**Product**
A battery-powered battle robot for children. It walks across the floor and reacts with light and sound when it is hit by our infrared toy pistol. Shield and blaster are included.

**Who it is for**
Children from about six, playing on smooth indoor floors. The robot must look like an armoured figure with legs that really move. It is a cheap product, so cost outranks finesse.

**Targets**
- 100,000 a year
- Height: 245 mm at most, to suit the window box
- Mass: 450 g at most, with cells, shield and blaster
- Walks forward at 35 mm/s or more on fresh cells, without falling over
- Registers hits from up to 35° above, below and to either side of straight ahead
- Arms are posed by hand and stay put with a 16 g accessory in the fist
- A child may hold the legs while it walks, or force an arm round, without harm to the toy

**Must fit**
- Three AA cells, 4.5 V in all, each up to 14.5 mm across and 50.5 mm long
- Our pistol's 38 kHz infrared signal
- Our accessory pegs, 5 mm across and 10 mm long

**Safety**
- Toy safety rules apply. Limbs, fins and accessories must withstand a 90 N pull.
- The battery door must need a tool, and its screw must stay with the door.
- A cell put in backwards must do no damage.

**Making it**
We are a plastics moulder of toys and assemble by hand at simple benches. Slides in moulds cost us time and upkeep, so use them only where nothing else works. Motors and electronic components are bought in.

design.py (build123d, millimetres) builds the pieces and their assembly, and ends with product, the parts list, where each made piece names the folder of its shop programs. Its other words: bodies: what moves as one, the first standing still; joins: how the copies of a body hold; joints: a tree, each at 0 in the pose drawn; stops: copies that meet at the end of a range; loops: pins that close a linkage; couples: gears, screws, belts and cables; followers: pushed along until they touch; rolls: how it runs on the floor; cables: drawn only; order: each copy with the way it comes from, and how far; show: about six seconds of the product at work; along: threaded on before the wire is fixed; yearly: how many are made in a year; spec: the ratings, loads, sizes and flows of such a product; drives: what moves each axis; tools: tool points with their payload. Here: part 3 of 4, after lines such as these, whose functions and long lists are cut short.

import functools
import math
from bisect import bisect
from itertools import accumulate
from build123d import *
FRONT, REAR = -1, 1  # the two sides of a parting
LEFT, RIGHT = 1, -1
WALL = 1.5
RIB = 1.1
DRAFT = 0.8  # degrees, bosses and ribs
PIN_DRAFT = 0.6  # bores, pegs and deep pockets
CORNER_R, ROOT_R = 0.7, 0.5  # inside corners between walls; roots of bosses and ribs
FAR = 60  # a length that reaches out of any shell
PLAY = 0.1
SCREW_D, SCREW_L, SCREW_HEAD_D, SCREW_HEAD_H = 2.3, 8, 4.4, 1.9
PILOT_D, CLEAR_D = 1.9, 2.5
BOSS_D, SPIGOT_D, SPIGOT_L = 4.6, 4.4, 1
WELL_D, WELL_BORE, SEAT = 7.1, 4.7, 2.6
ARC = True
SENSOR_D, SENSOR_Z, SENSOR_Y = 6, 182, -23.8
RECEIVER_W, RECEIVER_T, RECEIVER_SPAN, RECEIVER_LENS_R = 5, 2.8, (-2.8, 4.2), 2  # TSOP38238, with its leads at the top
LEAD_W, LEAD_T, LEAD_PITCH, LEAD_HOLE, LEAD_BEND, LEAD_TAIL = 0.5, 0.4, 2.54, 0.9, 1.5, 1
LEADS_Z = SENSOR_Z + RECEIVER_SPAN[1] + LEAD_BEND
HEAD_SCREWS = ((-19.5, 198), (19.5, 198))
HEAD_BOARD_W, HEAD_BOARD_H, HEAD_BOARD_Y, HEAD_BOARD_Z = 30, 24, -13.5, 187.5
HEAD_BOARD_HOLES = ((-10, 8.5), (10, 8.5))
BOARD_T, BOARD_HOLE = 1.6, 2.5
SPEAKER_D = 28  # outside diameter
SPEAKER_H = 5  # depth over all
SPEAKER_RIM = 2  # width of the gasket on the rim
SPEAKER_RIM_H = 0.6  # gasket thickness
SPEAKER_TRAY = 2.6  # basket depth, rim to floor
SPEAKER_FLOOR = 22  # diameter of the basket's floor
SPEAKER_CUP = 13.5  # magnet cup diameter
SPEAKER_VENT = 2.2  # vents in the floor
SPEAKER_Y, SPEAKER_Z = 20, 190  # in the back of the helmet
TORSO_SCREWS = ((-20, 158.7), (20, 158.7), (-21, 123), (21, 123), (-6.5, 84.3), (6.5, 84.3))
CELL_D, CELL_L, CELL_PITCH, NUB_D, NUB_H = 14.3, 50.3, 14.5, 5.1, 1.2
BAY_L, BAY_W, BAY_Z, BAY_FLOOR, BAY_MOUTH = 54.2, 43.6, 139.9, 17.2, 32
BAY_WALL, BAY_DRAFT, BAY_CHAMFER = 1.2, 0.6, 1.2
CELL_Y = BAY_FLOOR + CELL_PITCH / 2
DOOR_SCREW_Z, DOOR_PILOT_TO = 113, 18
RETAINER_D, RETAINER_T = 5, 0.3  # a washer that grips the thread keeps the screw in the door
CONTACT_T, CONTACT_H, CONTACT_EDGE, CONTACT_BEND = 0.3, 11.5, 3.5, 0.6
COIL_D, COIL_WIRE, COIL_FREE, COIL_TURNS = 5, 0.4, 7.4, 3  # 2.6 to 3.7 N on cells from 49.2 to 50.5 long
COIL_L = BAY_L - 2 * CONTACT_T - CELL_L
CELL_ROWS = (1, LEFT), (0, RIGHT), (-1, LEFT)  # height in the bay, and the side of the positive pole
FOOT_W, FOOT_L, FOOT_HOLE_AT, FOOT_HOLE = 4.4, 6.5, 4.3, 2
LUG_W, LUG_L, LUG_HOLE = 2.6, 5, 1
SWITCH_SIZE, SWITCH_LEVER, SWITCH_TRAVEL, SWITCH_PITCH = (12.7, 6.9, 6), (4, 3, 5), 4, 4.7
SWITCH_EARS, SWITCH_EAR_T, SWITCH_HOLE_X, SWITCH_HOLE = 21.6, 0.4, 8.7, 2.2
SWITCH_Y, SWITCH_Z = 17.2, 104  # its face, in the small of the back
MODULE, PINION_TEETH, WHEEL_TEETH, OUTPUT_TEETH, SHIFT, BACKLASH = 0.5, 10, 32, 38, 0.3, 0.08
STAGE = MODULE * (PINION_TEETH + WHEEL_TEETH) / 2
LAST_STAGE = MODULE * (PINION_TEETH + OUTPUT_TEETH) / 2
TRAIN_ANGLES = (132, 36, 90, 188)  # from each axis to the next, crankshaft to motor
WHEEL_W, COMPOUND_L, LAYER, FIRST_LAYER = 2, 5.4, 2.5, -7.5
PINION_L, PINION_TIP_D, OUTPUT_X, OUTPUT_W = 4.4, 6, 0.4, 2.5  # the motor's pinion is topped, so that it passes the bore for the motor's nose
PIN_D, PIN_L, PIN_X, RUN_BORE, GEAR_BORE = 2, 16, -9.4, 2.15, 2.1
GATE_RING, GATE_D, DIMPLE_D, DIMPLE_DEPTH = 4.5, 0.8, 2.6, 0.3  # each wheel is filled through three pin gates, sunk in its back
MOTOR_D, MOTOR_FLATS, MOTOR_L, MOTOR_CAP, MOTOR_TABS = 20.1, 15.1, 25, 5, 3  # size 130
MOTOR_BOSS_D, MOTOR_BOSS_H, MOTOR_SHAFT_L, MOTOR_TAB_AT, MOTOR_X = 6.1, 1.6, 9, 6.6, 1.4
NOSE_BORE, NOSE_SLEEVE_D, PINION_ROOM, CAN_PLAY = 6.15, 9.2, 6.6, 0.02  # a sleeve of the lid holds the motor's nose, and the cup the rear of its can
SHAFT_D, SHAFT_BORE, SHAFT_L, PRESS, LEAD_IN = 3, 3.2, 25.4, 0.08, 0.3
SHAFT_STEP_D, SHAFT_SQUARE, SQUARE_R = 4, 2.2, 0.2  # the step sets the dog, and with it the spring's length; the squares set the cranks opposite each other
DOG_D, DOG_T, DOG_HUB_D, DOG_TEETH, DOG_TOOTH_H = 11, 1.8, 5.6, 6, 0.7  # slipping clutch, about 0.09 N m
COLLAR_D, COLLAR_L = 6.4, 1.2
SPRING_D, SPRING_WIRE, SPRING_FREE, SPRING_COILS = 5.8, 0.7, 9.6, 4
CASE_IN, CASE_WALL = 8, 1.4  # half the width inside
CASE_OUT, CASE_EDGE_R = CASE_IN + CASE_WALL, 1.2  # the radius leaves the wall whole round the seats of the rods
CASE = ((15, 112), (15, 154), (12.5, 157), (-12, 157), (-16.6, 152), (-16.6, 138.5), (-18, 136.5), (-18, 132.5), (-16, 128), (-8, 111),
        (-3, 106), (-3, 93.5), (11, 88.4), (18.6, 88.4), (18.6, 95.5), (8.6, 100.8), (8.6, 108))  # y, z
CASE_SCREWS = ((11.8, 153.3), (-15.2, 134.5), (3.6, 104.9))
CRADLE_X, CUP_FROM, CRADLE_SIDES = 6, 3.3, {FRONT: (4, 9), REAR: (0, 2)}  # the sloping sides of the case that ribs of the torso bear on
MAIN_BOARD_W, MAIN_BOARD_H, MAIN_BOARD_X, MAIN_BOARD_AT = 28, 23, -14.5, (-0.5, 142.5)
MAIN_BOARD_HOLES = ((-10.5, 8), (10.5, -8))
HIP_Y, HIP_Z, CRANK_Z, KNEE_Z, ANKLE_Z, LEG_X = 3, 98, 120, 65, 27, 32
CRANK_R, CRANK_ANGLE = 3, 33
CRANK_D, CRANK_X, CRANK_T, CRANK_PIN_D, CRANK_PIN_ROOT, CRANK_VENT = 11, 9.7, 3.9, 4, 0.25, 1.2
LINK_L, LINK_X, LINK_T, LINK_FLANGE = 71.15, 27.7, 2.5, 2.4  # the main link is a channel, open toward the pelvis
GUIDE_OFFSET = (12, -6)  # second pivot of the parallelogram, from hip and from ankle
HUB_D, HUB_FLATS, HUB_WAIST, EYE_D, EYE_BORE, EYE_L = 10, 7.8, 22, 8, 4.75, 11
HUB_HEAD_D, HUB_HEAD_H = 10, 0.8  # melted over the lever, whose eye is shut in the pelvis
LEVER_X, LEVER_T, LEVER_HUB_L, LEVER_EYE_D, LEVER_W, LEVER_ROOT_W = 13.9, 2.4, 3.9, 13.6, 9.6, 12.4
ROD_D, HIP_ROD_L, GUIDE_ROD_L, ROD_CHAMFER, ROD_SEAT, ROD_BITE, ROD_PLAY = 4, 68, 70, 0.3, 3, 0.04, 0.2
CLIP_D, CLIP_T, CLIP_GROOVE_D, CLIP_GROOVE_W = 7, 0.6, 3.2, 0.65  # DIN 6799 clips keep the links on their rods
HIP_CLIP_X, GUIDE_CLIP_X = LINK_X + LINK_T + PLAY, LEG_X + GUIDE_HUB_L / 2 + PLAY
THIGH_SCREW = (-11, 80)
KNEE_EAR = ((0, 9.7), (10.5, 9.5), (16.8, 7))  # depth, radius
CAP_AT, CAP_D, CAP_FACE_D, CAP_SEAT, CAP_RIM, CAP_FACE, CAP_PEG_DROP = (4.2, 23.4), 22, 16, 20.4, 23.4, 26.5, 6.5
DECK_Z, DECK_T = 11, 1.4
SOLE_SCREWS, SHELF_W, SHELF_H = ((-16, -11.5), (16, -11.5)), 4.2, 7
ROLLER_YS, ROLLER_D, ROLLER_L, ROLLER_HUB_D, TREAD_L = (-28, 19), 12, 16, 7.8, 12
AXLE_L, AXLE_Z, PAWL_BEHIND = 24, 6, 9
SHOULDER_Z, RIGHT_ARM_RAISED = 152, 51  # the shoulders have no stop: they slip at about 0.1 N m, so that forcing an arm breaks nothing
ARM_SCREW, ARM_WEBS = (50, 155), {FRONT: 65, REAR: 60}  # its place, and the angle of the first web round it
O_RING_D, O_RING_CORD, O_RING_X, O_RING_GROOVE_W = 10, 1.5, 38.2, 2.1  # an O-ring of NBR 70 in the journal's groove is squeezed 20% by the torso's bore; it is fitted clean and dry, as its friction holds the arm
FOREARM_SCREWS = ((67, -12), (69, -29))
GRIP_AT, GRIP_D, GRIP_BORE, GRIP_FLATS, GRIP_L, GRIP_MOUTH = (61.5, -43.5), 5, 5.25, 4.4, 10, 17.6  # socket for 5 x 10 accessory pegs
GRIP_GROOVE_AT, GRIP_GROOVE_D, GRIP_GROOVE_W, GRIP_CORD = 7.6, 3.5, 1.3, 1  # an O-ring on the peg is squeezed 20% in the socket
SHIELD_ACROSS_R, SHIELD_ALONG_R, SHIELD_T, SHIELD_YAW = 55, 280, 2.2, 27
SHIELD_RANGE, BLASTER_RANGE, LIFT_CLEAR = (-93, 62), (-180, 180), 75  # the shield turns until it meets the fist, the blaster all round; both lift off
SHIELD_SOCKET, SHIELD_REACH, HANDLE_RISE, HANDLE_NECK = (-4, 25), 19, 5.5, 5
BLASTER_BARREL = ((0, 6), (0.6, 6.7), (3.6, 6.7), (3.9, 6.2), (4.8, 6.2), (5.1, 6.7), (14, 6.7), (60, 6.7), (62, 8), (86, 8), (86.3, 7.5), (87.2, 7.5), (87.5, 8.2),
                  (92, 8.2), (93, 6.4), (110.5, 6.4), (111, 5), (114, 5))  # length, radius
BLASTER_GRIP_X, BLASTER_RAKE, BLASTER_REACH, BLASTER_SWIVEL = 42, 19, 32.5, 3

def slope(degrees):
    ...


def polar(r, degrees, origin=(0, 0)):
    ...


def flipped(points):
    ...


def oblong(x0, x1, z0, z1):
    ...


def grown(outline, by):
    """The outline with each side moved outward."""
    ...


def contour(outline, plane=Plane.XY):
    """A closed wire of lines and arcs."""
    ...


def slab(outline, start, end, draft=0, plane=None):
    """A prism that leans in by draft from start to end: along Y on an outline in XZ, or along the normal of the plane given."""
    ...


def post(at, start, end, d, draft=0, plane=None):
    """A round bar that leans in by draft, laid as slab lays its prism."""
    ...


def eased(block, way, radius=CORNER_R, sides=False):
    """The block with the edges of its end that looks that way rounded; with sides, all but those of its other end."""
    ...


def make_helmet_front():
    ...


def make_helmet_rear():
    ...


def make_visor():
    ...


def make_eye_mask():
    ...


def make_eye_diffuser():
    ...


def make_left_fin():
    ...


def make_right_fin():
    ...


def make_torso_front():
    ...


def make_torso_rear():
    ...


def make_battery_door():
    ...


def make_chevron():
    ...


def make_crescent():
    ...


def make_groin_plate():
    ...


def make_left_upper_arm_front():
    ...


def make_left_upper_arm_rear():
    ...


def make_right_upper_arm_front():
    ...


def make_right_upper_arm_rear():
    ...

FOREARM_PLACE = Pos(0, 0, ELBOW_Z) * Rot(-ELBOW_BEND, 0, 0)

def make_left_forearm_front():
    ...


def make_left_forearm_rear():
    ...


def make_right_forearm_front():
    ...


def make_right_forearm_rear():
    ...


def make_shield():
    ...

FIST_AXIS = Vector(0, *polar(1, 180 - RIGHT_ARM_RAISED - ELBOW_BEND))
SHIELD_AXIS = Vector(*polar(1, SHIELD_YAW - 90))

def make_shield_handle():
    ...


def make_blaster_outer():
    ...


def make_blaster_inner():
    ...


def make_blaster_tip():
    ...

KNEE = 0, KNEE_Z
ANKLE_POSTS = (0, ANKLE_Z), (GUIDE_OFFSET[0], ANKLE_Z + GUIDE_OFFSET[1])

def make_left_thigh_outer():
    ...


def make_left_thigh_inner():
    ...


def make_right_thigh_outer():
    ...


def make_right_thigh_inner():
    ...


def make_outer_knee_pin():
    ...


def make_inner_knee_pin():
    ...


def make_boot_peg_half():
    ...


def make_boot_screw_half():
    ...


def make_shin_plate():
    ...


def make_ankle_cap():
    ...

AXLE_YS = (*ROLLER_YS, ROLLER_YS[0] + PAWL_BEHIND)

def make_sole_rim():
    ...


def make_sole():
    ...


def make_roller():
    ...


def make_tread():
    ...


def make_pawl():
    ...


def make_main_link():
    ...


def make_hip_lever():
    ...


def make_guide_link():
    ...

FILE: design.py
def rod(long, clip_x):
    with BuildPart() as bar:
        Cylinder(ROD_D / 2, long)
        chamfer(bar.edges().filter_by(GeomType.CIRCLE), ROD_CHAMFER)
        with BuildSketch(*(Plane.XY.offset(way * (clip_x + CLIP_T / 2)) for way in (-1, 1))):
            Circle(ROD_D)
            Circle(CLIP_GROOVE_D / 2, mode=Mode.SUBTRACT)
        extrude(amount=CLIP_GROOVE_W / 2, both=True, mode=Mode.SUBTRACT)
    return bar.part


def make_hip_rod():
    return rod(HIP_ROD_L, HIP_CLIP_X)


def make_guide_rod():
    return rod(GUIDE_ROD_L, GUIDE_CLIP_X)


def shaft_profile():
    """Radius and length of the crankshaft between its squares: journal, collar, step, the dog's seat and journal."""
    r, collar, step = SHAFT_D / 2, OUTPUT_X - SPRING_L, OUTPUT_X + OUTPUT_W
    return ((r, -CRANK_X), (r, collar - COLLAR_L), (COLLAR_D / 2, collar - COLLAR_L), (COLLAR_D / 2, collar), (SHAFT_STEP_D / 2, collar),
            (SHAFT_STEP_D / 2, step), (r, step), (r, CRANK_X))


def make_crankshaft():
    with BuildPart() as shaft:
        with BuildSketch(Plane.XZ):
            Polygon((0, -CRANK_X), *shaft_profile(), (0, CRANK_X), align=None)
        revolve(axis=Axis.Z)
        with BuildSketch():
            RectangleRounded(SHAFT_SQUARE, SHAFT_SQUARE, SQUARE_R)
        extrude(amount=SHAFT_L / 2, both=True)
    return shaft.part


def make_crank():
    face = CRANK_X + CRANK_T
    with BuildPart() as crank:
        add(post((0, 0), CRANK_X, face, CRANK_D, DRAFT, Plane.XY))
        with BuildSketch(Plane.XY.offset(face)):
            with Locations((CRANK_R, 0)):
                Circle(CRANK_PIN_D / 2)
        extrude(amount=LEVER_T + 0.5)
        chamfer(crank.edges().sort_by(Axis.Z)[-1], 0.4)
        fillet(crank.faces().filter_by(Axis.Z).sort_by(Axis.Z)[1].inner_wires()[0].edges(), CRANK_PIN_ROOT)
        with BuildSketch(Plane.XY.offset(SHAFT_L / 2)):  # pressed on until the shaft meets this floor
            Rectangle(SHAFT_SQUARE - PRESS, SHAFT_SQUARE - PRESS)
        extrude(amount=-CRANK_T, mode=Mode.SUBTRACT)
        chamfer(crank.faces().sort_by(Axis.Z)[0].inner_wires()[0].edges(), LEAD_IN)
        Cylinder(CRANK_VENT / 2, FAR, mode=Mode.SUBTRACT)
    return crank.part


# ---------------------------------------------------------------- gear train

CRANK_AT = HIP_Y, CRANK_Z
RODS_AT = (HIP_Y, HIP_Z), (HIP_Y + GUIDE_OFFSET[0], HIP_Z + GUIDE_OFFSET[1])
TRAIN = list(accumulate(zip((LAST_STAGE, STAGE, STAGE, STAGE), TRAIN_ANGLES), lambda at, step: polar(*step, at), initial=CRANK_AT))
GEARS_AT, MOTOR_AT = TRAIN[3:0:-1], TRAIN[4]
GEAR_XS = [FIRST_LAYER + k * LAYER for k in range(3)]
WHEEL_ROOM = MODULE * (WHEEL_TEETH / 2 + 1 - SHIFT) + 0.3
SPRING_L = OUTPUT_X + CASE_IN - 0.3 - COLLAR_L


def teeth(count, shift, topped=FAR):
    """A wheel of involute teeth, 20 degrees, with a tooth on +x."""
    pitch, pressure = MODULE * count / 2, math.radians(20)
    base, tip, root = pitch * math.cos(pressure), min(pitch + MODULE * (1 + shift), topped / 2), pitch - MODULE * (1.25 - shift)
    thick = MODULE * (math.pi / 2 + 2 * shift * math.tan(pressure)) - BACKLASH

    def half_angle(r):
        angle = math.acos(min(base / r, 1))
        return math.degrees(thick / 2 / pitch + math.tan(pressure) - pressure - math.tan(angle) + angle)

    low = max(base, root)
    flank = [(root,)] * (root < base) + [(low,), ((low + tip) / 2, ARC), (tip,)]
    return Face(contour([(*polar(r, 360 * k / count + way * half_angle(r)), *mark)
                         for k in range(count) for way in (-1, 1) for r, *mark in flank[::-way]]))


def lead_in(at, face, way, d):
    """A chamfer at the mouth of a bore along Z, which runs that way from its face."""
    return post(at, face, face + way * 2 * LEAD_IN, d + 2 * LEAD_IN, 45, Plane.XY)


def gate_places(radius=GATE_RING):
    return [polar(radius, angle) for angle in (0, 120, 240)]


def gate_dimples():
    return [post(at, 0, DIMPLE_DEPTH, DIMPLE_D, 45, Plane.XY).cut(post(at, 0, DIMPLE_DEPTH, GATE_D, -10, Plane.XY)) for at in gate_places()]


def make_motor_pinion():
    with BuildPart() as pinion:
        with BuildSketch():
            add(teeth(PINION_TEETH, SHIFT, PINION_TIP_D))
            Circle((PIN_D - PRESS) / 2, mode=Mode.SUBTRACT)
        extrude(amount=PINION_L)
        add(lead_in((0, 0), PINION_L, -1, PIN_D - PRESS), mode=Mode.SUBTRACT)
    return pinion.part


def make_compound_gear():
    with BuildPart() as gear:
        with BuildSketch():
            add(teeth(WHEEL_TEETH, -SHIFT))
        extrude(amount=WHEEL_W)
        with BuildSketch():
            add(teeth(PINION_TEETH, SHIFT))
        extrude(amount=COMPOUND_L)
        Cylinder(GEAR_BORE / 2, FAR, mode=Mode.SUBTRACT)
        add([*gate_dimples(), lead_in((0, 0), COMPOUND_L, -1, GEAR_BORE)], mode=Mode.SUBTRACT)
    return gear.part


def clutch_ridges(play=0):
    """Radial ridges with flanks of 45 degrees, hanging from z = 0."""
    high = DOG_TOOTH_H + play
    ridge = slab(((-high - 0.2, 0), (high + 0.2, 0), (0.2, -high), (-0.2, -high)), DOG_HUB_D / 2 + 0.3 - play, DOG_D / 2 - 0.3 + play, plane=Plane.YZ)
    return [Rot(0, 0, 360 * k / DOG_TEETH) * ridge for k in range(DOG_TEETH)]


def make_output_gear():
    with BuildPart() as gear:
        with BuildSketch():
            add(teeth(OUTPUT_TEETH, -SHIFT))
            Circle(SHAFT_STEP_D / 2 + PLAY, mode=Mode.SUBTRACT)
        extrude(amount=OUTPUT_W)
        add(gate_dimples(), mode=Mode.SUBTRACT)
        with Locations((0, 0, OUTPUT_W)):
            add(clutch_ridges(0.03), mode=Mode.SUBTRACT)
    return gear.part


def make_clutch_dog():
    with BuildPart() as dog:
        with BuildSketch():
            Circle(DOG_D / 2)
        extrude(amount=DOG_T)
        with BuildSketch(Plane.XY.offset(DOG_T)):
            Circle(DOG_HUB_D / 2)
        extrude(amount=CASE_IN - 0.3 - OUTPUT_X - OUTPUT_W - DOG_T)
        add(clutch_ridges())
        Cylinder((SHAFT_D - PRESS) / 2, FAR, mode=Mode.SUBTRACT)
        add(lead_in((0, 0), 0, 1, SHAFT_D - PRESS), mode=Mode.SUBTRACT)
    return dog.part


def sleeve(outside, bore, long):
    with BuildPart() as ring:
        with BuildSketch():
            Circle(outside / 2)
            Circle(bore / 2, mode=Mode.SUBTRACT)
        extrude(amount=long)
    return ring.part


def make_clutch_spring():
    return sleeve(SPRING_D, SPRING_D - 2 * SPRING_WIRE, SPRING_L)


def can_outline(extra, at=(0, 0)):
    """The 130 motor's can, flats toward +-x."""
    r, x = MOTOR_D / 2 + extra, MOTOR_FLATS / 2 + extra
    y = math.sqrt(r * r - x * x)
    return [(at[0] + p[0], at[1] + p[1], *p[2:]) for p in ((x, -y), (x, y), (0, r, ARC), (-x, y), (-x, -y), (0, -r, ARC))]


def gear_case_room(inset):
    """The inside of the case and of the motor's cup."""
    end = MOTOR_X + MOTOR_L + PLAY + CASE_WALL - inset
    return [slab(grown(CASE, -inset), -CASE_IN - 1, CASE_OUT - inset, BAY_DRAFT, Plane.XY), slab(can_outline(CAN_PLAY - (MOTOR_CAP + PLAY) * slope(BAY_DRAFT) + CASE_WALL - inset, MOTOR_AT), end, CUP_FROM, -BAY_DRAFT, Plane.XY)]


def pillar(at, start, floor, d):
    """A post that thickens along Z toward a floor, and runs into it with a radius."""
    with BuildPart() as stem:
        add([post(at, start, floor, d, -BAY_DRAFT, Plane.XY), post(at, floor, floor + RIB, d + 2 * WALL, plane=Plane.XY)])
        fillet(stem.edges().filter_by_position(Axis.Z, floor - PLAY, floor + PLAY).sort_by(SortBy.LENGTH)[0], ROOT_R)
    return stem.part


def make_gear_case():
    cup_end = MOTOR_X + MOTOR_L + PLAY
    (inside, cup_room), up = gear_case_room(CASE_WALL), (0, 0, 1)
    pillars = [*((at, x + COMPOUND_L + 0.2, BOSS_D - 0.2) for at, x in zip(GEARS_AT, GEAR_XS)), *((at, -CASE_IN, BOSS_D) for at in CASE_SCREWS), *((at, -CASE_IN, ROD_D + 2.4) for at in RODS_AT)]
    with BuildPart() as room:
        add(eased(inside, up, sides=True))
        add([pillar(at, start, CASE_IN, d) for at, start, d in pillars], mode=Mode.SUBTRACT)
    with BuildPart() as case:
        add(eased(slab(CASE, -CASE_IN, CASE_OUT, BAY_DRAFT, Plane.XY), up, CASE_EDGE_R))
        add(eased(slab(can_outline(CASE_WALL - 0.1, MOTOR_AT), cup_end + CASE_WALL, CASE_IN - 1, -BAY_DRAFT, Plane.XY), up, ROOT_R + CASE_WALL))
        add(room.part, mode=Mode.SUBTRACT)
        add(post(RODS_AT[0], CASE_OUT, LEVER_X - HUB_HEAD_H - 0.3, ROD_D + 3, DRAFT, Plane.XY))  # the main link runs against it
        add(eased(cup_room, up, ROOT_R), mode=Mode.SUBTRACT)
        with BuildSketch(Plane.XY.offset(cup_end)):  # the motor's rear bearing and terminals
            with Locations(MOTOR_AT):
                SlotCenterToCenter(2 * MOTOR_TAB_AT - 3, MOTOR_BOSS_D + 0.3, rotation=90)
        extrude(amount=CASE_WALL, mode=Mode.SUBTRACT)
        add([post(CRANK_AT, 0, FAR, SHAFT_BORE, plane=Plane.XY), *(post(at, PIN_X + PIN_L + PLAY, -CASE_OUT, PIN_D, -PIN_DRAFT, Plane.XY) for at in GEARS_AT),
             *(post(at, -CASE_IN, CASE_IN, PILOT_D, PIN_DRAFT, Plane.XY) for at in CASE_SCREWS)], mode=Mode.SUBTRACT)
        for at in RODS_AT:  # a short seat grips the rod's knurl
            add([post(at, CASE_OUT - ROD_SEAT, CASE_OUT, ROD_D - ROD_BITE, plane=Plane.XY), post(at, CASE_OUT - ROD_SEAT, -CASE_OUT, ROD_D + PLAY, -PIN_DRAFT, Plane.XY),
                 post(at, CASE_OUT, LEVER_X, ROD_D + PLAY, -PIN_DRAFT, Plane.XY)], mode=Mode.SUBTRACT)
    return case.part


def main_board_posts():
    return [(MAIN_BOARD_AT[0] + y, MAIN_BOARD_AT[1] + z) for y, z in MAIN_BOARD_HOLES]


def pinion_window():
    """The room round the motor's pinion, which a pin forms through the lid."""
    return post(MOTOR_AT, MOTOR_X - MOTOR_BOSS_H - 0.4, -CASE_OUT - 1, PINION_ROOM, -2.5, Plane.XY)


def make_gear_case_lid():
    with BuildPart() as lid:
        with BuildSketch(Plane.XY.offset(-CASE_IN)):
            add(Face(contour(CASE)))
        extrude(amount=-CASE_WALL)
        for at, x, before in zip(GEARS_AT, GEAR_XS, (MOTOR_AT, *GEARS_AT)):  # spacers, open toward the wheel that drives each gear
            add(post(at, x - 0.2, -CASE_IN, BOSS_D + 0.6, -BAY_DRAFT, Plane.XY).cut(post(before, -CASE_IN, 0, 2 * STAGE - 0.6, -BAY_DRAFT, Plane.XY)))
            add(post(at, -CASE_OUT, PIN_X - 1.3, BOSS_D, plane=Plane.XY))
        add(post(MOTOR_AT, MOTOR_X - 0.05, -CASE_IN, NOSE_SLEEVE_D, -1.5, Plane.XY).cut(post(GEARS_AT[0], -CASE_IN, FAR, 2 * WHEEL_ROOM, -PIN_DRAFT, Plane.XY)))  # open toward the first wheel
        add([post(MOTOR_AT, -CASE_IN, FAR, NOSE_BORE, plane=Plane.XY), lead_in(MOTOR_AT, MOTOR_X - 0.05, -1, NOSE_BORE), pinion_window()], mode=Mode.SUBTRACT)
        add(post(RODS_AT[0], -CASE_OUT, 0.3 + HUB_HEAD_H - LEVER_X, ROD_D + 3, DRAFT, Plane.XY))
        add([post(at, MAIN_BOARD_X, -CASE_OUT, BOSS_D, -DRAFT, Plane.XY) for at in main_board_posts()])
        holes = [(CRANK_AT, SHAFT_BORE), *((at, ROD_D + PLAY) for at in RODS_AT), *((at, CLEAR_D) for at in CASE_SCREWS), *((at, PILOT_D - PLAY) for at in main_board_posts())]
        add([*(post(at, -CASE_IN, MAIN_BOARD_X, d, -PIN_DRAFT, Plane.XY) for at, d in holes), *(post(at, PIN_X - PLAY, 0, PIN_D + 0.03, -PIN_DRAFT, Plane.XY) for at in GEARS_AT)], mode=Mode.SUBTRACT)
    return lid.part


# ---------------------------------------------------------------- electrics


def board(wide, high, holes, leads=()):
    with BuildPart() as laminate:
        with BuildSketch():
            RectangleRounded(wide, high, 1)
            with Locations(*holes):
                Circle(BOARD_HOLE / 2, mode=Mode.SUBTRACT)
            for at in leads:
                with Locations(at):
                    Circle(LEAD_HOLE / 2, mode=Mode.SUBTRACT)
        extrude(amount=BOARD_T)
    return laminate.part


def make_main_board():
    return board(MAIN_BOARD_W, MAIN_BOARD_H, flipped(MAIN_BOARD_HOLES))


def make_head_board():
    return board(HEAD_BOARD_W, HEAD_BOARD_H, HEAD_BOARD_HOLES, [(k * LEAD_PITCH, LEADS_Z - HEAD_BOARD_Z) for k in (-1, 0, 1)])


# Contacts: the plate lies on XY against the end wall, y runs up from the bay's floor, and the foot rises toward the cells
PLATE_FROM = CONTACT_BEND + CONTACT_T
BRIDGE_CELLS, END_CELLS = (-CELL_PITCH / 2, CELL_PITCH / 2), (CELL_PITCH / 2,)


def contact_span(cells):
    return min(min(cells) - CONTACT_EDGE, -FOOT_W / 2), max(cells) + CONTACT_EDGE


def contact(cells, lug):
    inner, outer = ([polar(r, -90, (PLATE_FROM, PLATE_FROM)), (*polar(r, -135, (PLATE_FROM, PLATE_FROM)), ARC), (PLATE_FROM - r, PLATE_FROM), (PLATE_FROM - r, FOOT_L)] for r in (CONTACT_BEND, PLATE_FROM))
    with BuildPart() as strip:
        with BuildSketch():
            Polygon(*oblong(*contact_span(cells), PLATE_FROM, CONTACT_H), align=None)
            if lug:
                Polygon(*oblong(cells[0] - LUG_W / 2, cells[0] + LUG_W / 2, -LUG_L, PLATE_FROM), align=None)
                with Locations((cells[0], LUG_W / 2 - LUG_L)):
                    Circle(LUG_HOLE / 2, mode=Mode.SUBTRACT)
        extrude(amount=CONTACT_T)
        add(slab([*outer, *inner[::-1]], -FOOT_W / 2, FOOT_W / 2, plane=Plane.YZ))
        add(post((0, FOOT_HOLE_AT), -1, 1, FOOT_HOLE), mode=Mode.SUBTRACT)
    return strip.part


def make_bridge_contact():
    return contact(BRIDGE_CELLS, lug=False)


def make_end_contact():
    return contact(END_CELLS, lug=True)


def make_cell_spring():
    return sleeve(COIL_D, COIL_D - 2 * COIL_WIRE, COIL_L)


# ---------------------------------------------------------------- bought parts

UP, DOWN = (Align.CENTER, Align.CENTER, Align.MIN), (Align.CENTER, Align.CENTER, Align.MAX)


def make_screw():
    with BuildPart() as screw:
        with BuildSketch(Plane.XZ):
            Polygon((0, -SCREW_L), (0.25, -SCREW_L), (SCREW_D / 2, 1.85 - SCREW_L), (SCREW_D / 2, 0), (SCREW_HEAD_D / 2, 0), (SCREW_HEAD_D / 2, 1.1),
                    (1.45, SCREW_HEAD_H), (0, SCREW_HEAD_H), align=None)
        revolve(axis=Axis.Z)
        with Locations((0, 0, SCREW_HEAD_H)):  # cross recess
            Box(2.3, 0.5, 1, align=DOWN, mode=Mode.SUBTRACT)
            Box(0.5, 2.3, 1, align=DOWN, mode=Mode.SUBTRACT)
    return screw.part


def dowel(long):
    with BuildPart() as pin:
        Cylinder(PIN_D / 2, long, align=UP)
        chamfer(pin.edges().filter_by(GeomType.CIRCLE), 0.2)
    return pin.part


def make_gear_pin():
    return dowel(PIN_L)


def make_axle():
    return dowel(AXLE_L)


def make_clip():
    """Its mouth opens toward +x."""
    jaw = (0, 0.42 * CLIP_GROOVE_D), (CLIP_GROOVE_D / 3, 0.42 * CLIP_GROOVE_D), (CLIP_D / 2, CLIP_GROOVE_D / 2 + 0.2)
    with BuildPart() as clip:
        with BuildSketch():
            Circle(CLIP_D / 2)
            Circle(CLIP_GROOVE_D / 2, mode=Mode.SUBTRACT)
            Polygon(*((x, -y) for x, y in jaw), *jaw[::-1], align=None, mode=Mode.SUBTRACT)
        extrude(amount=CLIP_T)
    return clip.part


def make_friction_ring():
    with BuildPart() as ring:
        Torus((O_RING_D + O_RING_CORD) / 2, O_RING_CORD / 2)
    return ring.part


def make_grip_ring():
    with BuildPart() as ring:
        Torus((GRIP_GROOVE_D + GRIP_CORD) / 2, GRIP_CORD / 2)
    return ring.part


def make_screw_retainer():
    return sleeve(RETAINER_D, SCREW_D, RETAINER_T)


def make_cell():
    with BuildPart() as cell:
        Cylinder(CELL_D / 2, CELL_L - NUB_H, align=UP)
        chamfer(cell.edges().filter_by(GeomType.CIRCLE), 0.4)
        Cylinder(NUB_D / 2, CELL_L, align=UP)
    return cell.part


def make_motor():
    with BuildPart() as motor:
        add(slab(can_outline(0), 0, MOTOR_CAP - MOTOR_L, plane=Plane.XY))
        fillet(motor.faces().sort_by(Axis.Z)[-1].edges(), 0.9)
        add(slab(can_outline(-0.5), MOTOR_CAP - MOTOR_L, -MOTOR_L, plane=Plane.XY))  # plastic end cap
        Cylinder(MOTOR_BOSS_D / 2, MOTOR_BOSS_H, align=UP)
        Cylinder(PIN_D / 2 + 0.02, 2 * MOTOR_BOSS_H + 2, mode=Mode.SUBTRACT)
        with Locations((0, 0, -MOTOR_L)):
            Cylinder(MOTOR_BOSS_D / 2, MOTOR_TABS / 2, align=DOWN)
        with Locations((0, -MOTOR_TAB_AT, -MOTOR_L), (0, MOTOR_TAB_AT, -MOTOR_L)):
            Box(2, 0.4, MOTOR_TABS, align=DOWN)
    return motor.part


def make_motor_shaft():
    with BuildPart() as shaft:
        with Locations((0, 0, MOTOR_SHAFT_L)):
            Cylinder(PIN_D / 2, MOTOR_SHAFT_L + MOTOR_BOSS_H + 0.9, align=DOWN)
        chamfer(shaft.edges().group_by(Axis.Z)[-1], 0.2)
    return shaft.part


def make_speaker_basket():
    a, b, g = SPEAKER_D / 2 - SPEAKER_RIM - 0.8, SPEAKER_FLOOR / 2, -SPEAKER_RIM_H
    with BuildPart() as basket:
        with BuildSketch(Plane.XZ):  # 0.5 mm sheet, pressed to a tray with a flat rim
            with BuildLine():
                Polyline((0, -SPEAKER_TRAY), (b, -SPEAKER_TRAY), (a, g), (SPEAKER_D / 2, g), (SPEAKER_D / 2, g - 0.5), (a + 0.5, g - 0.5), (b + 0.4, -SPEAKER_TRAY - 0.5), (0, -SPEAKER_TRAY - 0.5), close=True)
            make_face()
        revolve(axis=Axis.Z)
        with PolarLocations((SPEAKER_CUP + SPEAKER_FLOOR) / 4, 6):
            Cylinder(SPEAKER_VENT / 2, 100, mode=Mode.SUBTRACT)
        with Locations((0, 0, -SPEAKER_H)):
            Cylinder(SPEAKER_CUP / 2, SPEAKER_H - SPEAKER_TRAY, align=(Align.CENTER, Align.CENTER, Align.MIN))  # the magnet in its cup
        fillet(basket.edges().group_by(Axis.Z)[0], 0.5)
    return basket.part


def make_speaker_cone():
    a, g, c = SPEAKER_D / 2 - SPEAKER_RIM, -SPEAKER_RIM_H, SPEAKER_CUP * 0.36
    roll, low = 0.07 * SPEAKER_D, -SPEAKER_TRAY + 0.6
    with BuildPart() as cone:
        with BuildSketch(Plane.XZ):  # rim, roll, cone and dome: one curve drawn twice, 0.25 mm apart
            with BuildLine():
                for up in (0, 0.25):
                    Line((a - 0.02, g + up), (a - 0.8, g + up))
                    ThreePointArc((a - 0.8, g + up), (a - 0.8 - roll / 2, g + up + 0.1 * roll), (a - 0.8 - roll, g + up))
                    Line((a - 0.8 - roll, g + up), (c, low + up))
                    ThreePointArc((c, low + up), (c / 2, low + up + 0.19 * c), (0, low + up + 0.25 * c))
                Line((a - 0.02, g), (a - 0.02, g + 0.25))
                Line((0, low + 0.25 * c), (0, low + 0.25 * c + 0.25))
            make_face()
        revolve(axis=Axis.Z)
    return cone.part


def make_speaker_gasket():
    with BuildPart() as gasket:
        Cylinder(SPEAKER_D / 2, SPEAKER_RIM_H, align=(Align.CENTER, Align.CENTER, Align.MAX))
        Cylinder(SPEAKER_D / 2 - SPEAKER_RIM, SPEAKER_RIM_H, align=(Align.CENTER, Align.CENTER, Align.MAX), mode=Mode.SUBTRACT)
    return gasket.part


def make_speaker_terminals():
    wide = (SPEAKER_FLOOR - SPEAKER_CUP) / 2 - 0.6
    with BuildPart() as terminals:
        with Locations((0, -(SPEAKER_FLOOR + SPEAKER_CUP) / 4, -SPEAKER_TRAY - 0.5)):
            Box(SPEAKER_CUP * 0.38, wide, 0.6, align=(Align.CENTER, Align.CENTER, Align.MAX))
        with Locations((-SPEAKER_CUP * 0.1, -(SPEAKER_FLOOR + SPEAKER_CUP) / 4, -SPEAKER_TRAY - 1.1), (SPEAKER_CUP * 0.1, -(SPEAKER_FLOOR + SPEAKER_CUP) / 4, -SPEAKER_TRAY - 1.1)):
            Cylinder(min(wide, SPEAKER_CUP * 0.2) * 0.4, 0.2, align=(Align.CENTER, Align.CENTER, Align.MAX))  # solder
    return terminals.part


def make_infrared_receiver():
    """Its lens looks along +z, and its leads are bent back through the head board."""
    (low, high), top, tail = RECEIVER_SPAN, LEADS_Z - SENSOR_Z, SENSOR_Y - HEAD_BOARD_Y - BOARD_T - LEAD_TAIL
    with BuildPart() as receiver:
        with Locations((0, (low + high) / 2)):
            Box(RECEIVER_W, high - low, RECEIVER_T, align=DOWN)
        Sphere(RECEIVER_LENS_R)
        with BuildSketch(Plane.YZ) as lead:
            with BuildLine():
                FilletPolyline((high - 1, -RECEIVER_T / 2), (top, -RECEIVER_T / 2), (top, tail), radius=0.6)
            trace(line_width=LEAD_T)
        for k in (-1, 0, 1):
            extrude(Pos(k * LEAD_PITCH, 0, 0) * lead.sketch, LEAD_W / 2, both=True)
    return receiver.part

def make_switch_body():
    with BuildPart() as body:
        Box(*SWITCH_SIZE, align=DOWN)
        Box(SWITCH_EARS, SWITCH_SIZE[1], SWITCH_EAR_T, align=DOWN)
        with GridLocations(2 * SWITCH_HOLE_X, 0, 2, 1):
            Hole(SWITCH_HOLE / 2)
        Box(SWITCH_LEVER[0] + SWITCH_TRAVEL, SWITCH_LEVER[1] + 0.2, 1, align=DOWN, mode=Mode.SUBTRACT)
        with Locations((0, 0, -SWITCH_SIZE[2])):
            with GridLocations(SWITCH_PITCH, 0, 3, 1):
                Box(0.4, 1.4, 2, align=DOWN)
    return body.part


def make_switch_lever():
    with BuildPart() as lever:
        with Locations((SWITCH_TRAVEL / 2, 0, -0.95)):
            Box(SWITCH_LEVER[0], SWITCH_LEVER[1], SWITCH_LEVER[2] + 0.95, align=UP)
    return lever.part


# ---------------------------------------------------------------- places


def across(x, at, turn=0, way=LEFT):
    """A place whose z axis runs across the robot through at (y, z), turned about +x."""
    return Pos(x, *at) * Rot(turn, 0, 0) * Location(Plane((0, 0, 0), x_dir=(0, way, 0), z_dir=(way, 0, 0)))


def facing(point, way):
    return Location(Plane(point, z_dir=way))


def screws(places, side, depth=SEAT):
    return [facing((x, side * depth, z), (0, side, 0)) for x, z in places]


def about(at, angle):
    return Pos(0, *at) * Rot(angle, 0, 0) * Pos(0, -at[0], -at[1])


def gear_turns():
    """How far the three compound gears and the motor's pinion are turned, so that each meshes with the next."""
    turns, turn = [], 0
    for angle, count in zip(TRAIN_ANGLES, (OUTPUT_TEETH, WHEEL_TEETH, WHEEL_TEETH, WHEEL_TEETH)):
        turn = (angle + 180 + ((angle - turn) * count - 180) / PINION_TEETH) % (360 / PINION_TEETH)
        turns.append(turn)
    return turns[::-1]


MOTOR_TURN, *GEAR_TURNS = gear_turns()
SIDES = LEFT, RIGHT
NAME = {LEFT: "left", RIGHT: "right"}
SIDEWAYS = Rot(0, 0, 90)  # for halves that part on a leg's middle plane
CRANK_TURN = {s: 180 - CRANK_ANGLE - 90 * s for s in SIDES}
CRANK_PIN = {s: polar(CRANK_R, CRANK_TURN[s], CRANK_AT) for s in SIDES}
SWING = {s: math.degrees(math.atan2(HIP_Y - CRANK_PIN[s][0], CRANK_PIN[s][1] - HIP_Z)) for s in SIDES}
ANKLE = {s: polar(LINK_L, SWING[s] - 90, RODS_AT[0]) for s in SIDES}
KNEE_AT = {s: (ANKLE[s][0], ANKLE[s][1] + KNEE_Z - ANKLE_Z) for s in SIDES}
THIGH_TURN = {s: math.degrees(math.atan2(KNEE_AT[s][0] - HIP_Y, HIP_Z - KNEE_AT[s][1])) for s in SIDES}
FOOT = {s: Pos(s * LEG_X, ANKLE[s][0], ANKLE[s][1] - ANKLE_Z) for s in SIDES}
THIGH_PLACE = {s: FOOT[s] * about(KNEE, THIGH_TURN[s]) * SIDEWAYS for s in SIDES}
ARM = {LEFT: Location(), RIGHT: about((0, SHOULDER_Z), -RIGHT_ARM_RAISED)}
HAND = {s: ARM[s] * FOREARM_PLACE for s in SIDES}
GRIP = {s: HAND[s] * Pos(s * GRIP_AT[0], -GRIP_MOUTH, GRIP_AT[1]) * Rot(90, 0, 0) for s in SIDES}  # the mouth of each fist's socket, z outward
BLASTER_PLACE = (HAND[LEFT] * Pos(GRIP_AT[0], -BLASTER_REACH, GRIP_AT[1]) * Rot(0, -BLASTER_SWIVEL, 0) * Rot(90 - BLASTER_RAKE, 0, 0)
                 * Rot(0, 0, -90) * Pos(-BLASTER_GRIP_X, 0, 0))
HANDLE_CORNER = (HAND[RIGHT] * Pos(-GRIP_AT[0], -GRIP_MOUTH - HANDLE_RISE, GRIP_AT[1])).position
HANDLE_PLACE = Location(Plane(HANDLE_CORNER, x_dir=SHIELD_AXIS - FIST_AXIS * SHIELD_AXIS.dot(FIST_AXIS), z_dir=FIST_AXIS))
SHIELD_PLACE = Pos(HANDLE_CORNER) * Rot(0, 0, SHIELD_YAW) * Pos(-SHIELD_SOCKET[0], -SHIELD_REACH, -SHIELD_SOCKET[1])
MAIN_BOARD_PLACE = across(MAIN_BOARD_X, MAIN_BOARD_AT, way=RIGHT)
HEAD_BOARD_PLACE = Pos(0, HEAD_BOARD_Y + BOARD_T, HEAD_BOARD_Z) * Rot(90, 0, 0)
SWITCH_PLACE = Pos(0, SWITCH_Y, SWITCH_Z) * Rot(-90, 0, 0)
SPEAKER_PLACE = Pos(0, SPEAKER_Y, SPEAKER_Z) * Rot(-90, 0, 180)


def bay_end(way, z):
    """A contact's place on an end wall of the bay."""
    return Location(Plane((way * BAY_L / 2, BAY_FLOOR, z), x_dir=(0, 0, way), z_dir=(-way, 0, 0)))


def cell_row(k, way):
    """Where a cell's spring stands on its contact, with z toward the positive pole."""
    return across(way * (CONTACT_T - BAY_L / 2), (CELL_Y, BAY_Z + k * CELL_PITCH), way=way)


def half_screws(place, holes, side, depth=SEAT):
    return [place * p for p in screws(holes, side, depth)]


SCREWS = {  # by the joint that they close
    "helmet": screws(HEAD_SCREWS, REAR),
    "head board": [HEAD_BOARD_PLACE * facing((*at, 0), (0, 0, -1)) for at in HEAD_BOARD_HOLES],
    "torso": screws(TORSO_SCREWS, REAR),
    "door": screws([(0, DOOR_SCREW_Z)], REAR, BAY_MOUTH + WALL),
    "case": [across(-CASE_OUT, at, way=RIGHT) for at in CASE_SCREWS],
    "main board": [across(MAIN_BOARD_X - BOARD_T, at, way=RIGHT) for at in main_board_posts()],
}
for s in SIDES:
    SCREWS[f"{NAME[s]} upper arm"] = half_screws(ARM[s], [(s * ARM_SCREW[0], ARM_SCREW[1])], REAR)
    SCREWS[f"{NAME[s]} forearm"] = half_screws(HAND[s], [(s * x, z) for x, z in FOREARM_SCREWS], REAR)
    SCREWS[f"{NAME[s]} thigh"] = half_screws(THIGH_PLACE[s], [THIGH_SCREW], -s)
    SCREWS[f"{NAME[s]} boot"] = half_screws(FOOT[s] * SIDEWAYS, ANKLE_POSTS, REAR, EYE_L / 2 + 0.2 + SEAT)
    SCREWS[f"{NAME[s]} sole"] = [FOOT[s] * facing((*at, DECK_Z - DECK_T - WALL), (0, 0, -1)) for at in SOLE_SCREWS]

if __name__ == "__main__":
    screw, gear, gear_pin, axle, cell = make_screw(), make_compound_gear(), make_gear_pin(), make_axle(), make_cell()
    crank, lever, link, guide_link, clip = make_crank(), make_hip_lever(), make_main_link(), make_guide_link(), make_clip()
    peg_half, screw_half, shin_plate, cap, rim, sole = make_boot_peg_half(), make_boot_screw_half(), make_shin_plate(), make_ankle_cap(), make_sole_rim(), make_sole()
    roller, tread, pawl, outer_pin, inner_pin = make_roller(), make_tread(), make_pawl(), make_outer_knee_pin(), make_inner_knee_pin()
    bridge, end_contact, coil, ring, grip_ring = make_bridge_contact(), make_end_contact(), make_cell_spring(), make_friction_ring(), make_grip_ring()
    assembly = Compound(children=[
        Location() * make_torso_front(),  # Torso front-1
        Location() * make_torso_rear(),  # Torso rear-1
        Location() * make_chevron(),  # Chevron-1
        Location() * make_crescent(),  # Crescent-1
        Location() * make_groin_plate(),  # Groin plate-1
        Location() * make_battery_door(),  # Battery door-1
        facing((0, BAY_MOUTH, DOOR_SCREW_Z), (0, FRONT, 0)) * make_screw_retainer(),  # Screw retainer-1
        *[bay_end(s, BAY_Z - s * CELL_PITCH / 2) * bridge for s in SIDES],  # Bridge contact
        *[bay_end(s, BAY_Z + s * CELL_PITCH / 2) * end_contact for s in SIDES],  # End contact
        *[cell_row(k, way) * coil for k, way in CELL_ROWS],  # Cell spring
        *[cell_row(k, way) * Pos(0, 0, COIL_L) * cell for k, way in CELL_ROWS],  # Cell
        SWITCH_PLACE * make_switch_body(),  # Switch body-1
        SWITCH_PLACE * make_switch_lever(),  # Switch lever-1
        Location() * make_helmet_front(),  # Helmet front-1
        Location() * make_helmet_rear(),  # Helmet rear-1
        Location() * make_visor(),  # Visor-1
        Location() * make_eye_mask(),  # Eye mask-1
        Location() * make_eye_diffuser(),  # Eye diffuser-1
        Location() * make_left_fin(),  # Left fin-1
        Location() * make_right_fin(),  # Right fin-1
        HEAD_BOARD_PLACE * make_head_board(),  # Head board-1
        Pos(0, SENSOR_Y, SENSOR_Z) * Rot(90, 0, 0) * make_infrared_receiver(),  # Infrared receiver-1
        SPEAKER_PLACE * make_speaker_basket(),  # Speaker basket-1
        SPEAKER_PLACE * make_speaker_cone(),  # Speaker cone-1
        SPEAKER_PLACE * make_speaker_gasket(),  # Speaker gasket-1
        SPEAKER_PLACE * make_speaker_terminals(),  # Speaker terminals-1
        across(0, (0, 0)) * make_gear_case(),  # Gear case-1
        across(0, (0, 0)) * make_gear_case_lid(),  # Gear case lid-1
        MAIN_BOARD_PLACE * make_main_board(),  # Main board-1
        across(MOTOR_X, MOTOR_AT, way=RIGHT) * make_motor(),  # Motor-1
        across(MOTOR_X, MOTOR_AT, way=RIGHT) * make_motor_shaft(),  # Motor shaft-1
        across(MOTOR_X - MOTOR_SHAFT_L, MOTOR_AT, MOTOR_TURN) * make_motor_pinion(),  # Motor pinion-1
        *[across(x, at, turn) * gear for x, at, turn in zip(GEAR_XS, GEARS_AT, GEAR_TURNS)],  # Compound gear
        *[across(PIN_X, at) * gear_pin for at in GEARS_AT],  # Gear pin
        across(0, CRANK_AT, CRANK_TURN[LEFT]) * make_crankshaft(),  # Crankshaft-1
        across(OUTPUT_X, CRANK_AT) * make_output_gear(),  # Output gear-1
        across(OUTPUT_X + OUTPUT_W, CRANK_AT) * make_clutch_dog(),  # Clutch dog-1
        across(OUTPUT_X - SPRING_L, CRANK_AT) * make_clutch_spring(),  # Clutch spring-1
        *[across(0, CRANK_AT, CRANK_TURN[LEFT], s) * crank for s in SIDES],  # Crank
        across(0, RODS_AT[0]) * make_hip_rod(),  # Hip rod-1
        across(0, RODS_AT[1]) * make_guide_rod(),  # Guide rod-1
        *[across(s * x, at, s * 90, s) * clip for s in SIDES for x, at in zip((HIP_CLIP_X, GUIDE_CLIP_X), RODS_AT)],  # Clip
        *[across(0, RODS_AT[0], SWING[s], s) * lever for s in SIDES],  # Hip lever
        *[across(0, RODS_AT[0], SWING[s], s) * link for s in SIDES],  # Main link
        *[across(s * LEG_X, RODS_AT[1], SWING[s]) * guide_link for s in SIDES],  # Guide link
        THIGH_PLACE[LEFT] * make_left_thigh_outer(),  # Left thigh outer-1
        THIGH_PLACE[LEFT] * make_left_thigh_inner(),  # Left thigh inner-1
        THIGH_PLACE[RIGHT] * make_right_thigh_outer(),  # Right thigh outer-1
        THIGH_PLACE[RIGHT] * make_right_thigh_inner(),  # Right thigh inner-1
        *[FOOT[s] * across(s * KNEE_EAR[-1][0], KNEE, way=s) * outer_pin for s in SIDES],  # Outer knee pin
        *[FOOT[s] * across(-s * KNEE_EAR[-1][0], KNEE, way=-s) * inner_pin for s in SIDES],  # Inner knee pin
        *[FOOT[s] * SIDEWAYS * peg_half for s in SIDES],  # Boot peg half
        *[FOOT[s] * SIDEWAYS * screw_half for s in SIDES],  # Boot screw half
        *[FOOT[s] * shin_plate for s in SIDES],  # Shin plate
        *[FOOT[s] * across(way * CAP_SEAT, CAP_AT, way=way) * cap for s in SIDES for way in SIDES],  # Ankle cap
        *[FOOT[s] * rim for s in SIDES],  # Sole rim
        *[FOOT[s] * sole for s in SIDES],  # Sole
        *[FOOT[s] * across(0, (y, AXLE_Z)) * roller for s in SIDES for y in ROLLER_YS],  # Roller
        *[FOOT[s] * across(0, (y, AXLE_Z)) * tread for s in SIDES for y in ROLLER_YS],  # Tread
        *[FOOT[s] * across(0, (AXLE_YS[-1], AXLE_Z)) * pawl for s in SIDES],  # Pawl
        *[FOOT[s] * across(-AXLE_L / 2, (y, AXLE_Z)) * axle for s in SIDES for y in AXLE_YS],  # Axle
        ARM[LEFT] * make_left_upper_arm_front(),  # Left upper arm front-1
        ARM[LEFT] * make_left_upper_arm_rear(),  # Left upper arm rear-1
        ARM[RIGHT] * make_right_upper_arm_front(),  # Right upper arm front-1
        ARM[RIGHT] * make_right_upper_arm_rear(),  # Right upper arm rear-1
        *[across(s * O_RING_X, (0, SHOULDER_Z)) * ring for s in SIDES],  # Friction ring
        HAND[LEFT] * make_left_forearm_front(),  # Left forearm front-1
        HAND[LEFT] * make_left_forearm_rear(),  # Left forearm rear-1
        HAND[RIGHT] * make_right_forearm_front(),  # Right forearm front-1
        HAND[RIGHT] * make_right_forearm_rear(),  # Right forearm rear-1
        *[GRIP[s] * Pos(0, 0, -GRIP_GROOVE_AT) * grip_ring for s in SIDES],  # Grip ring
        HANDLE_PLACE * make_shield_handle(),  # Shield handle-1
        SHIELD_PLACE * make_shield(),  # Shield-1
        BLASTER_PLACE * make_blaster_outer(),  # Blaster outer-1
        BLASTER_PLACE * make_blaster_inner(),  # Blaster inner-1
        BLASTER_PLACE * Pos(BLASTER_BARREL[-1][0] + 0.5, 0, 0) * make_blaster_tip(),  # Blaster tip-1
        *[place * screw for places in SCREWS.values() for place in places],  # Screw
    ])


# ---------------------------------------------------------------- product

WHITE, ORANGE, BLACK, GREY = "#f3f1ec plastic", "#f4511a plastic", "#141414 plastic", "#3c3d3f plastic"
SMOKED = "#101010 clear plastic"
MADE = {
    ("ABS", WHITE): ["Torso front", "Torso rear", "Battery door", "Helmet front", "Helmet rear", "Left thigh outer", "Left thigh inner", "Right thigh outer", "Right thigh inner",
                     "Inner knee pin", "Boot peg half", "Boot screw half", "Sole", "Shield", "Shield handle", "Blaster outer", "Blaster inner"],
    ("ABS", ORANGE): ["Chevron", "Crescent", "Shin plate", "Ankle cap", "Left upper arm front", "Left upper arm rear", "Right upper arm front", "Right upper arm rear"],
    ("ABS", BLACK): ["Left forearm front", "Left forearm rear", "Right forearm front", "Right forearm rear", "Gear case", "Gear case lid", "Eye mask"],
    ("ABS", GREY): ["Groin plate", "Sole rim", "Outer knee pin"],
    ("PC", SMOKED): ["Visor"],
    ("PC", "#ff6a1a translucent plastic"): ["Eye diffuser"],
    ("HDPE", WHITE): ["Blaster tip"],
    ("TPE", GREY): ["Tread", "Left fin", "Right fin"],
    ("acetal (POM)", "white plastic"): ["Motor pinion", "Compound gear", "Output gear", "Clutch dog", "Crank", "Hip lever", "Main link", "Guide link", "Roller", "Pawl"],
    ("cold-heading steel C10C", "zinc steel"): ["Crankshaft", "Hip rod", "Guide rod"],
    ("spring steel", "steel"): ["Clutch spring"],
    ("spring steel", "nickel"): ["Cell spring"],
    ("phosphor bronze", "nickel"): ["Bridge contact", "End contact"],
    ("FR4", "green"): ["Main board"],
    ("FR4", "white"): ["Head board"],
}
MOTOR = "small brushed DC motor 130, 4.5 V, 12000 rpm, knurled shaft"
SPEAKER = "small loudspeaker 28 x 5, 32 ohm, 0.25 W"
SWITCH = "panel slide switch SPDT with ears, 12.7 x 6.9, 2 A 30 V DC, 4 mm travel"
pieces = {name: {"folder": name.lower().replace(" ", "_"), "material": material, "finish": finish} for (material, finish), names in MADE.items() for name in names}
pieces["Torso rear"]["set"] = pieces["Main link"]["set"] = True
pieces |= {
    "Screw": {"bought": "TAPPING 2.3x8"},
    "Gear pin": {"bought": "ISO2338 2x16"},
    "Axle": {"bought": "ISO2338 2x24"},
    "Clip": {"bought": "DIN6799 3.2"},
    "Infrared receiver": {"bought": "infrared receiver TSOP38238, 38 kHz", "material": "epoxy", "finish": "black plastic", "grams": 0.3},
    "Friction ring": {"bought": "ORING 10x1.5"},
    "Grip ring": {"bought": "ORING 3.5x1"},
    "Screw retainer": {"bought": "retaining washer 5 x 0.3 for a 2.3 screw", "material": "nylon", "finish": "white plastic", "grams": 0.01,
                       "threads": [{"male": False, "d": SCREW_D, "pitch": -0.45 * SCREW_D, "from": [0, 0, 0], "to": [0, 0, RETAINER_T]}]},
    "Cell": {"bought": "CELL AA", "grams": 23},
    "Motor": {"bought": MOTOR, "material": "steel", "finish": "zinc steel", "grams": 16.6},
    "Motor shaft": {"bought": MOTOR, "material": "steel", "finish": "steel", "grams": 0.27},
    "Speaker basket": {"bought": SPEAKER, "material": "zinc steel", "finish": "zinc steel", "grams": 5.2},
    "Speaker cone": {"bought": SPEAKER, "material": "paper or polyester film", "finish": "black", "grams": 0.16, "flexible": True},
    "Speaker gasket": {"bought": SPEAKER, "material": "grey board", "finish": "grey", "grams": 0.08},
    "Speaker terminals": {"bought": SPEAKER, "material": "epoxy board with solder pads", "finish": "green", "grams": 0.03},
    "Switch body": {"bought": SWITCH, "material": "steel", "finish": "zinc steel", "grams": 1.5},
    "Switch lever": {"bought": SWITCH, "material": "acetal (POM)", "finish": "black plastic", "grams": 0.1},
}

X = [1, 0, 0]
UPWARD, FORWARD, BACKWARD = [0, 0, 1], [0, -1, 0], [0, 1, 0]
SCREW_NUMBERS = dict(zip(SCREWS, accumulate(map(len, SCREWS.values()), initial=1)))
RATIO = (WHEEL_TEETH / PINION_TEETH) ** 3 * OUTPUT_TEETH / PINION_TEETH
MOTOR_RPM, MOTOR_TORQUE, CLUTCH_TORQUE, STAGE_EFFICIENCY = 9000, 0.0008, 0.09, 0.88  # under load; N m
HIP_SWING = math.degrees(math.asin(CRANK_R / (CRANK_Z - HIP_Z)))
STRIDE = 4 * LINK_L * math.sin(math.radians(HIP_SWING))  # gained in one turn of the crank
KNEE_SWING = math.degrees(math.atan2(STRIDE / 4, HIP_Z - KNEE_Z - LINK_L * (1 - math.cos(math.radians(HIP_SWING)))))
SPRING_PLATES = "Bridge contact-2", "Bridge contact-1", "End contact-2"  # at each cell's negative pole
# What each fist holds: its name, its copies and how far it turns
HELD = {LEFT: ("blaster", ["Blaster outer-1", "Blaster inner-1", "Blaster tip-1"], BLASTER_RANGE), RIGHT: ("shield", ["Shield handle-1", "Shield-1"], SHIELD_RANGE)}


def screws_of(joint):
    return [f"Screw-{SCREW_NUMBERS[joint] + k}" for k in range(len(SCREWS[joint]))]


def copies(name, side, each=1):
    """The left or the right copies of a piece."""
    return [f"{name}-{k + 1 + each * (side == RIGHT)}" for k in range(each)]


def hinge(name, on, x, at, **words):
    return {"name": name, "type": "hinge", "on": on, "moves": words.pop("moves", name), "at": [x, *at], "axis": X, **words}


def either_way(swing, drawn):
    return [round(way * math.ceil(swing) - drawn, 1) for way in (-1, 1)]


def spot(place, *point):
    return (place * Pos(*point)).position


def way_of(place, *vector):
    return list(spot(place, *vector) - place.position)


def put(names, way=None, travel=30, **words):
    return {"put": [names] if isinstance(names, str) else names, **({"from": way, "travel": travel} if way else {}), **words}


def group(name, *steps):
    return {"group": name, "steps": list(steps)}


bodies = {
    "torso": ["Torso front-1"],
    "switch": ["Switch lever-1"],
    "rotor": ["Motor shaft-1", "Motor pinion-1"],
    **{f"gear {k}": [f"Compound gear-{k}"] for k in (1, 2, 3)},
    "crank": ["Crankshaft-1", "Output gear-1", "Clutch dog-1", "Clutch spring-1", "Crank-1", "Crank-2"],  # the output gear slips on the dog when a leg is held
}
joints = [
    hinge("crank", "torso", 0, CRANK_AT),
    *(hinge(f"gear {k}", "torso", x, at) for k, x, at in zip((1, 2, 3), GEAR_XS, GEARS_AT)),
    hinge("rotor", "torso", MOTOR_X, MOTOR_AT),
    {"name": "switch", "type": "slide", "on": "torso", "moves": "switch", "at": list(SWITCH_PLACE.position), "axis": X, "range": [-SWITCH_TRAVEL, 0], "holds_by": ["Switch lever-1", "Switch body-1"]},
]
couples = [
    {"follows": "gear 3", "drive": "crank", "ratio": -OUTPUT_TEETH / PINION_TEETH, "between": ["Compound gear-3", "Output gear-1"]},
    *({"follows": f"gear {k}", "drive": f"gear {k + 1}", "ratio": -WHEEL_TEETH / PINION_TEETH, "between": [f"Compound gear-{k}", f"Compound gear-{k + 1}"]} for k in (2, 1)),
    {"follows": "rotor", "drive": "gear 1", "ratio": -WHEEL_TEETH / PINION_TEETH, "between": ["Motor pinion-1", "Compound gear-1"]},
]
joins = [
    *([trim, "Torso front-1", "glue"] for trim in ("Chevron-1", "Crescent-1", "Groin plate-1")),
    ["Visor-1", "Helmet front-1", "glue"], ["Eye mask-1", "Visor-1", "glue"], ["Eye diffuser-1", "Eye mask-1", "glue"], ["Infrared receiver-1", "Head board-1", "solder"],
    ["Speaker gasket-1", "Helmet rear-1", "glue"], ["Torso rear-1", "Switch body-1", "stake"],
    *(["Torso rear-1", f"{kind} contact-{k}", "stake"] for kind in ("Bridge", "End") for k in (1, 2)),
    *([f"Cell spring-{k}", plate, "solder"] for k, plate in enumerate(SPRING_PLATES, 1)),
    ["Motor pinion-1", "Motor shaft-1", "press"],
    *([name, "Crankshaft-1", "press"] for name in ("Clutch dog-1", "Crank-1", "Crank-2")),
    *([name, "Gear case-1", "press"] for name in ("Hip rod-1", "Guide rod-1")),
    ["Blaster outer-1", "Blaster inner-1", "glue"], ["Shield handle-1", "Shield-1", "glue"],
]
loops, followers, wheels, limb_steps, hip_steps = [], [], [], {}, {}
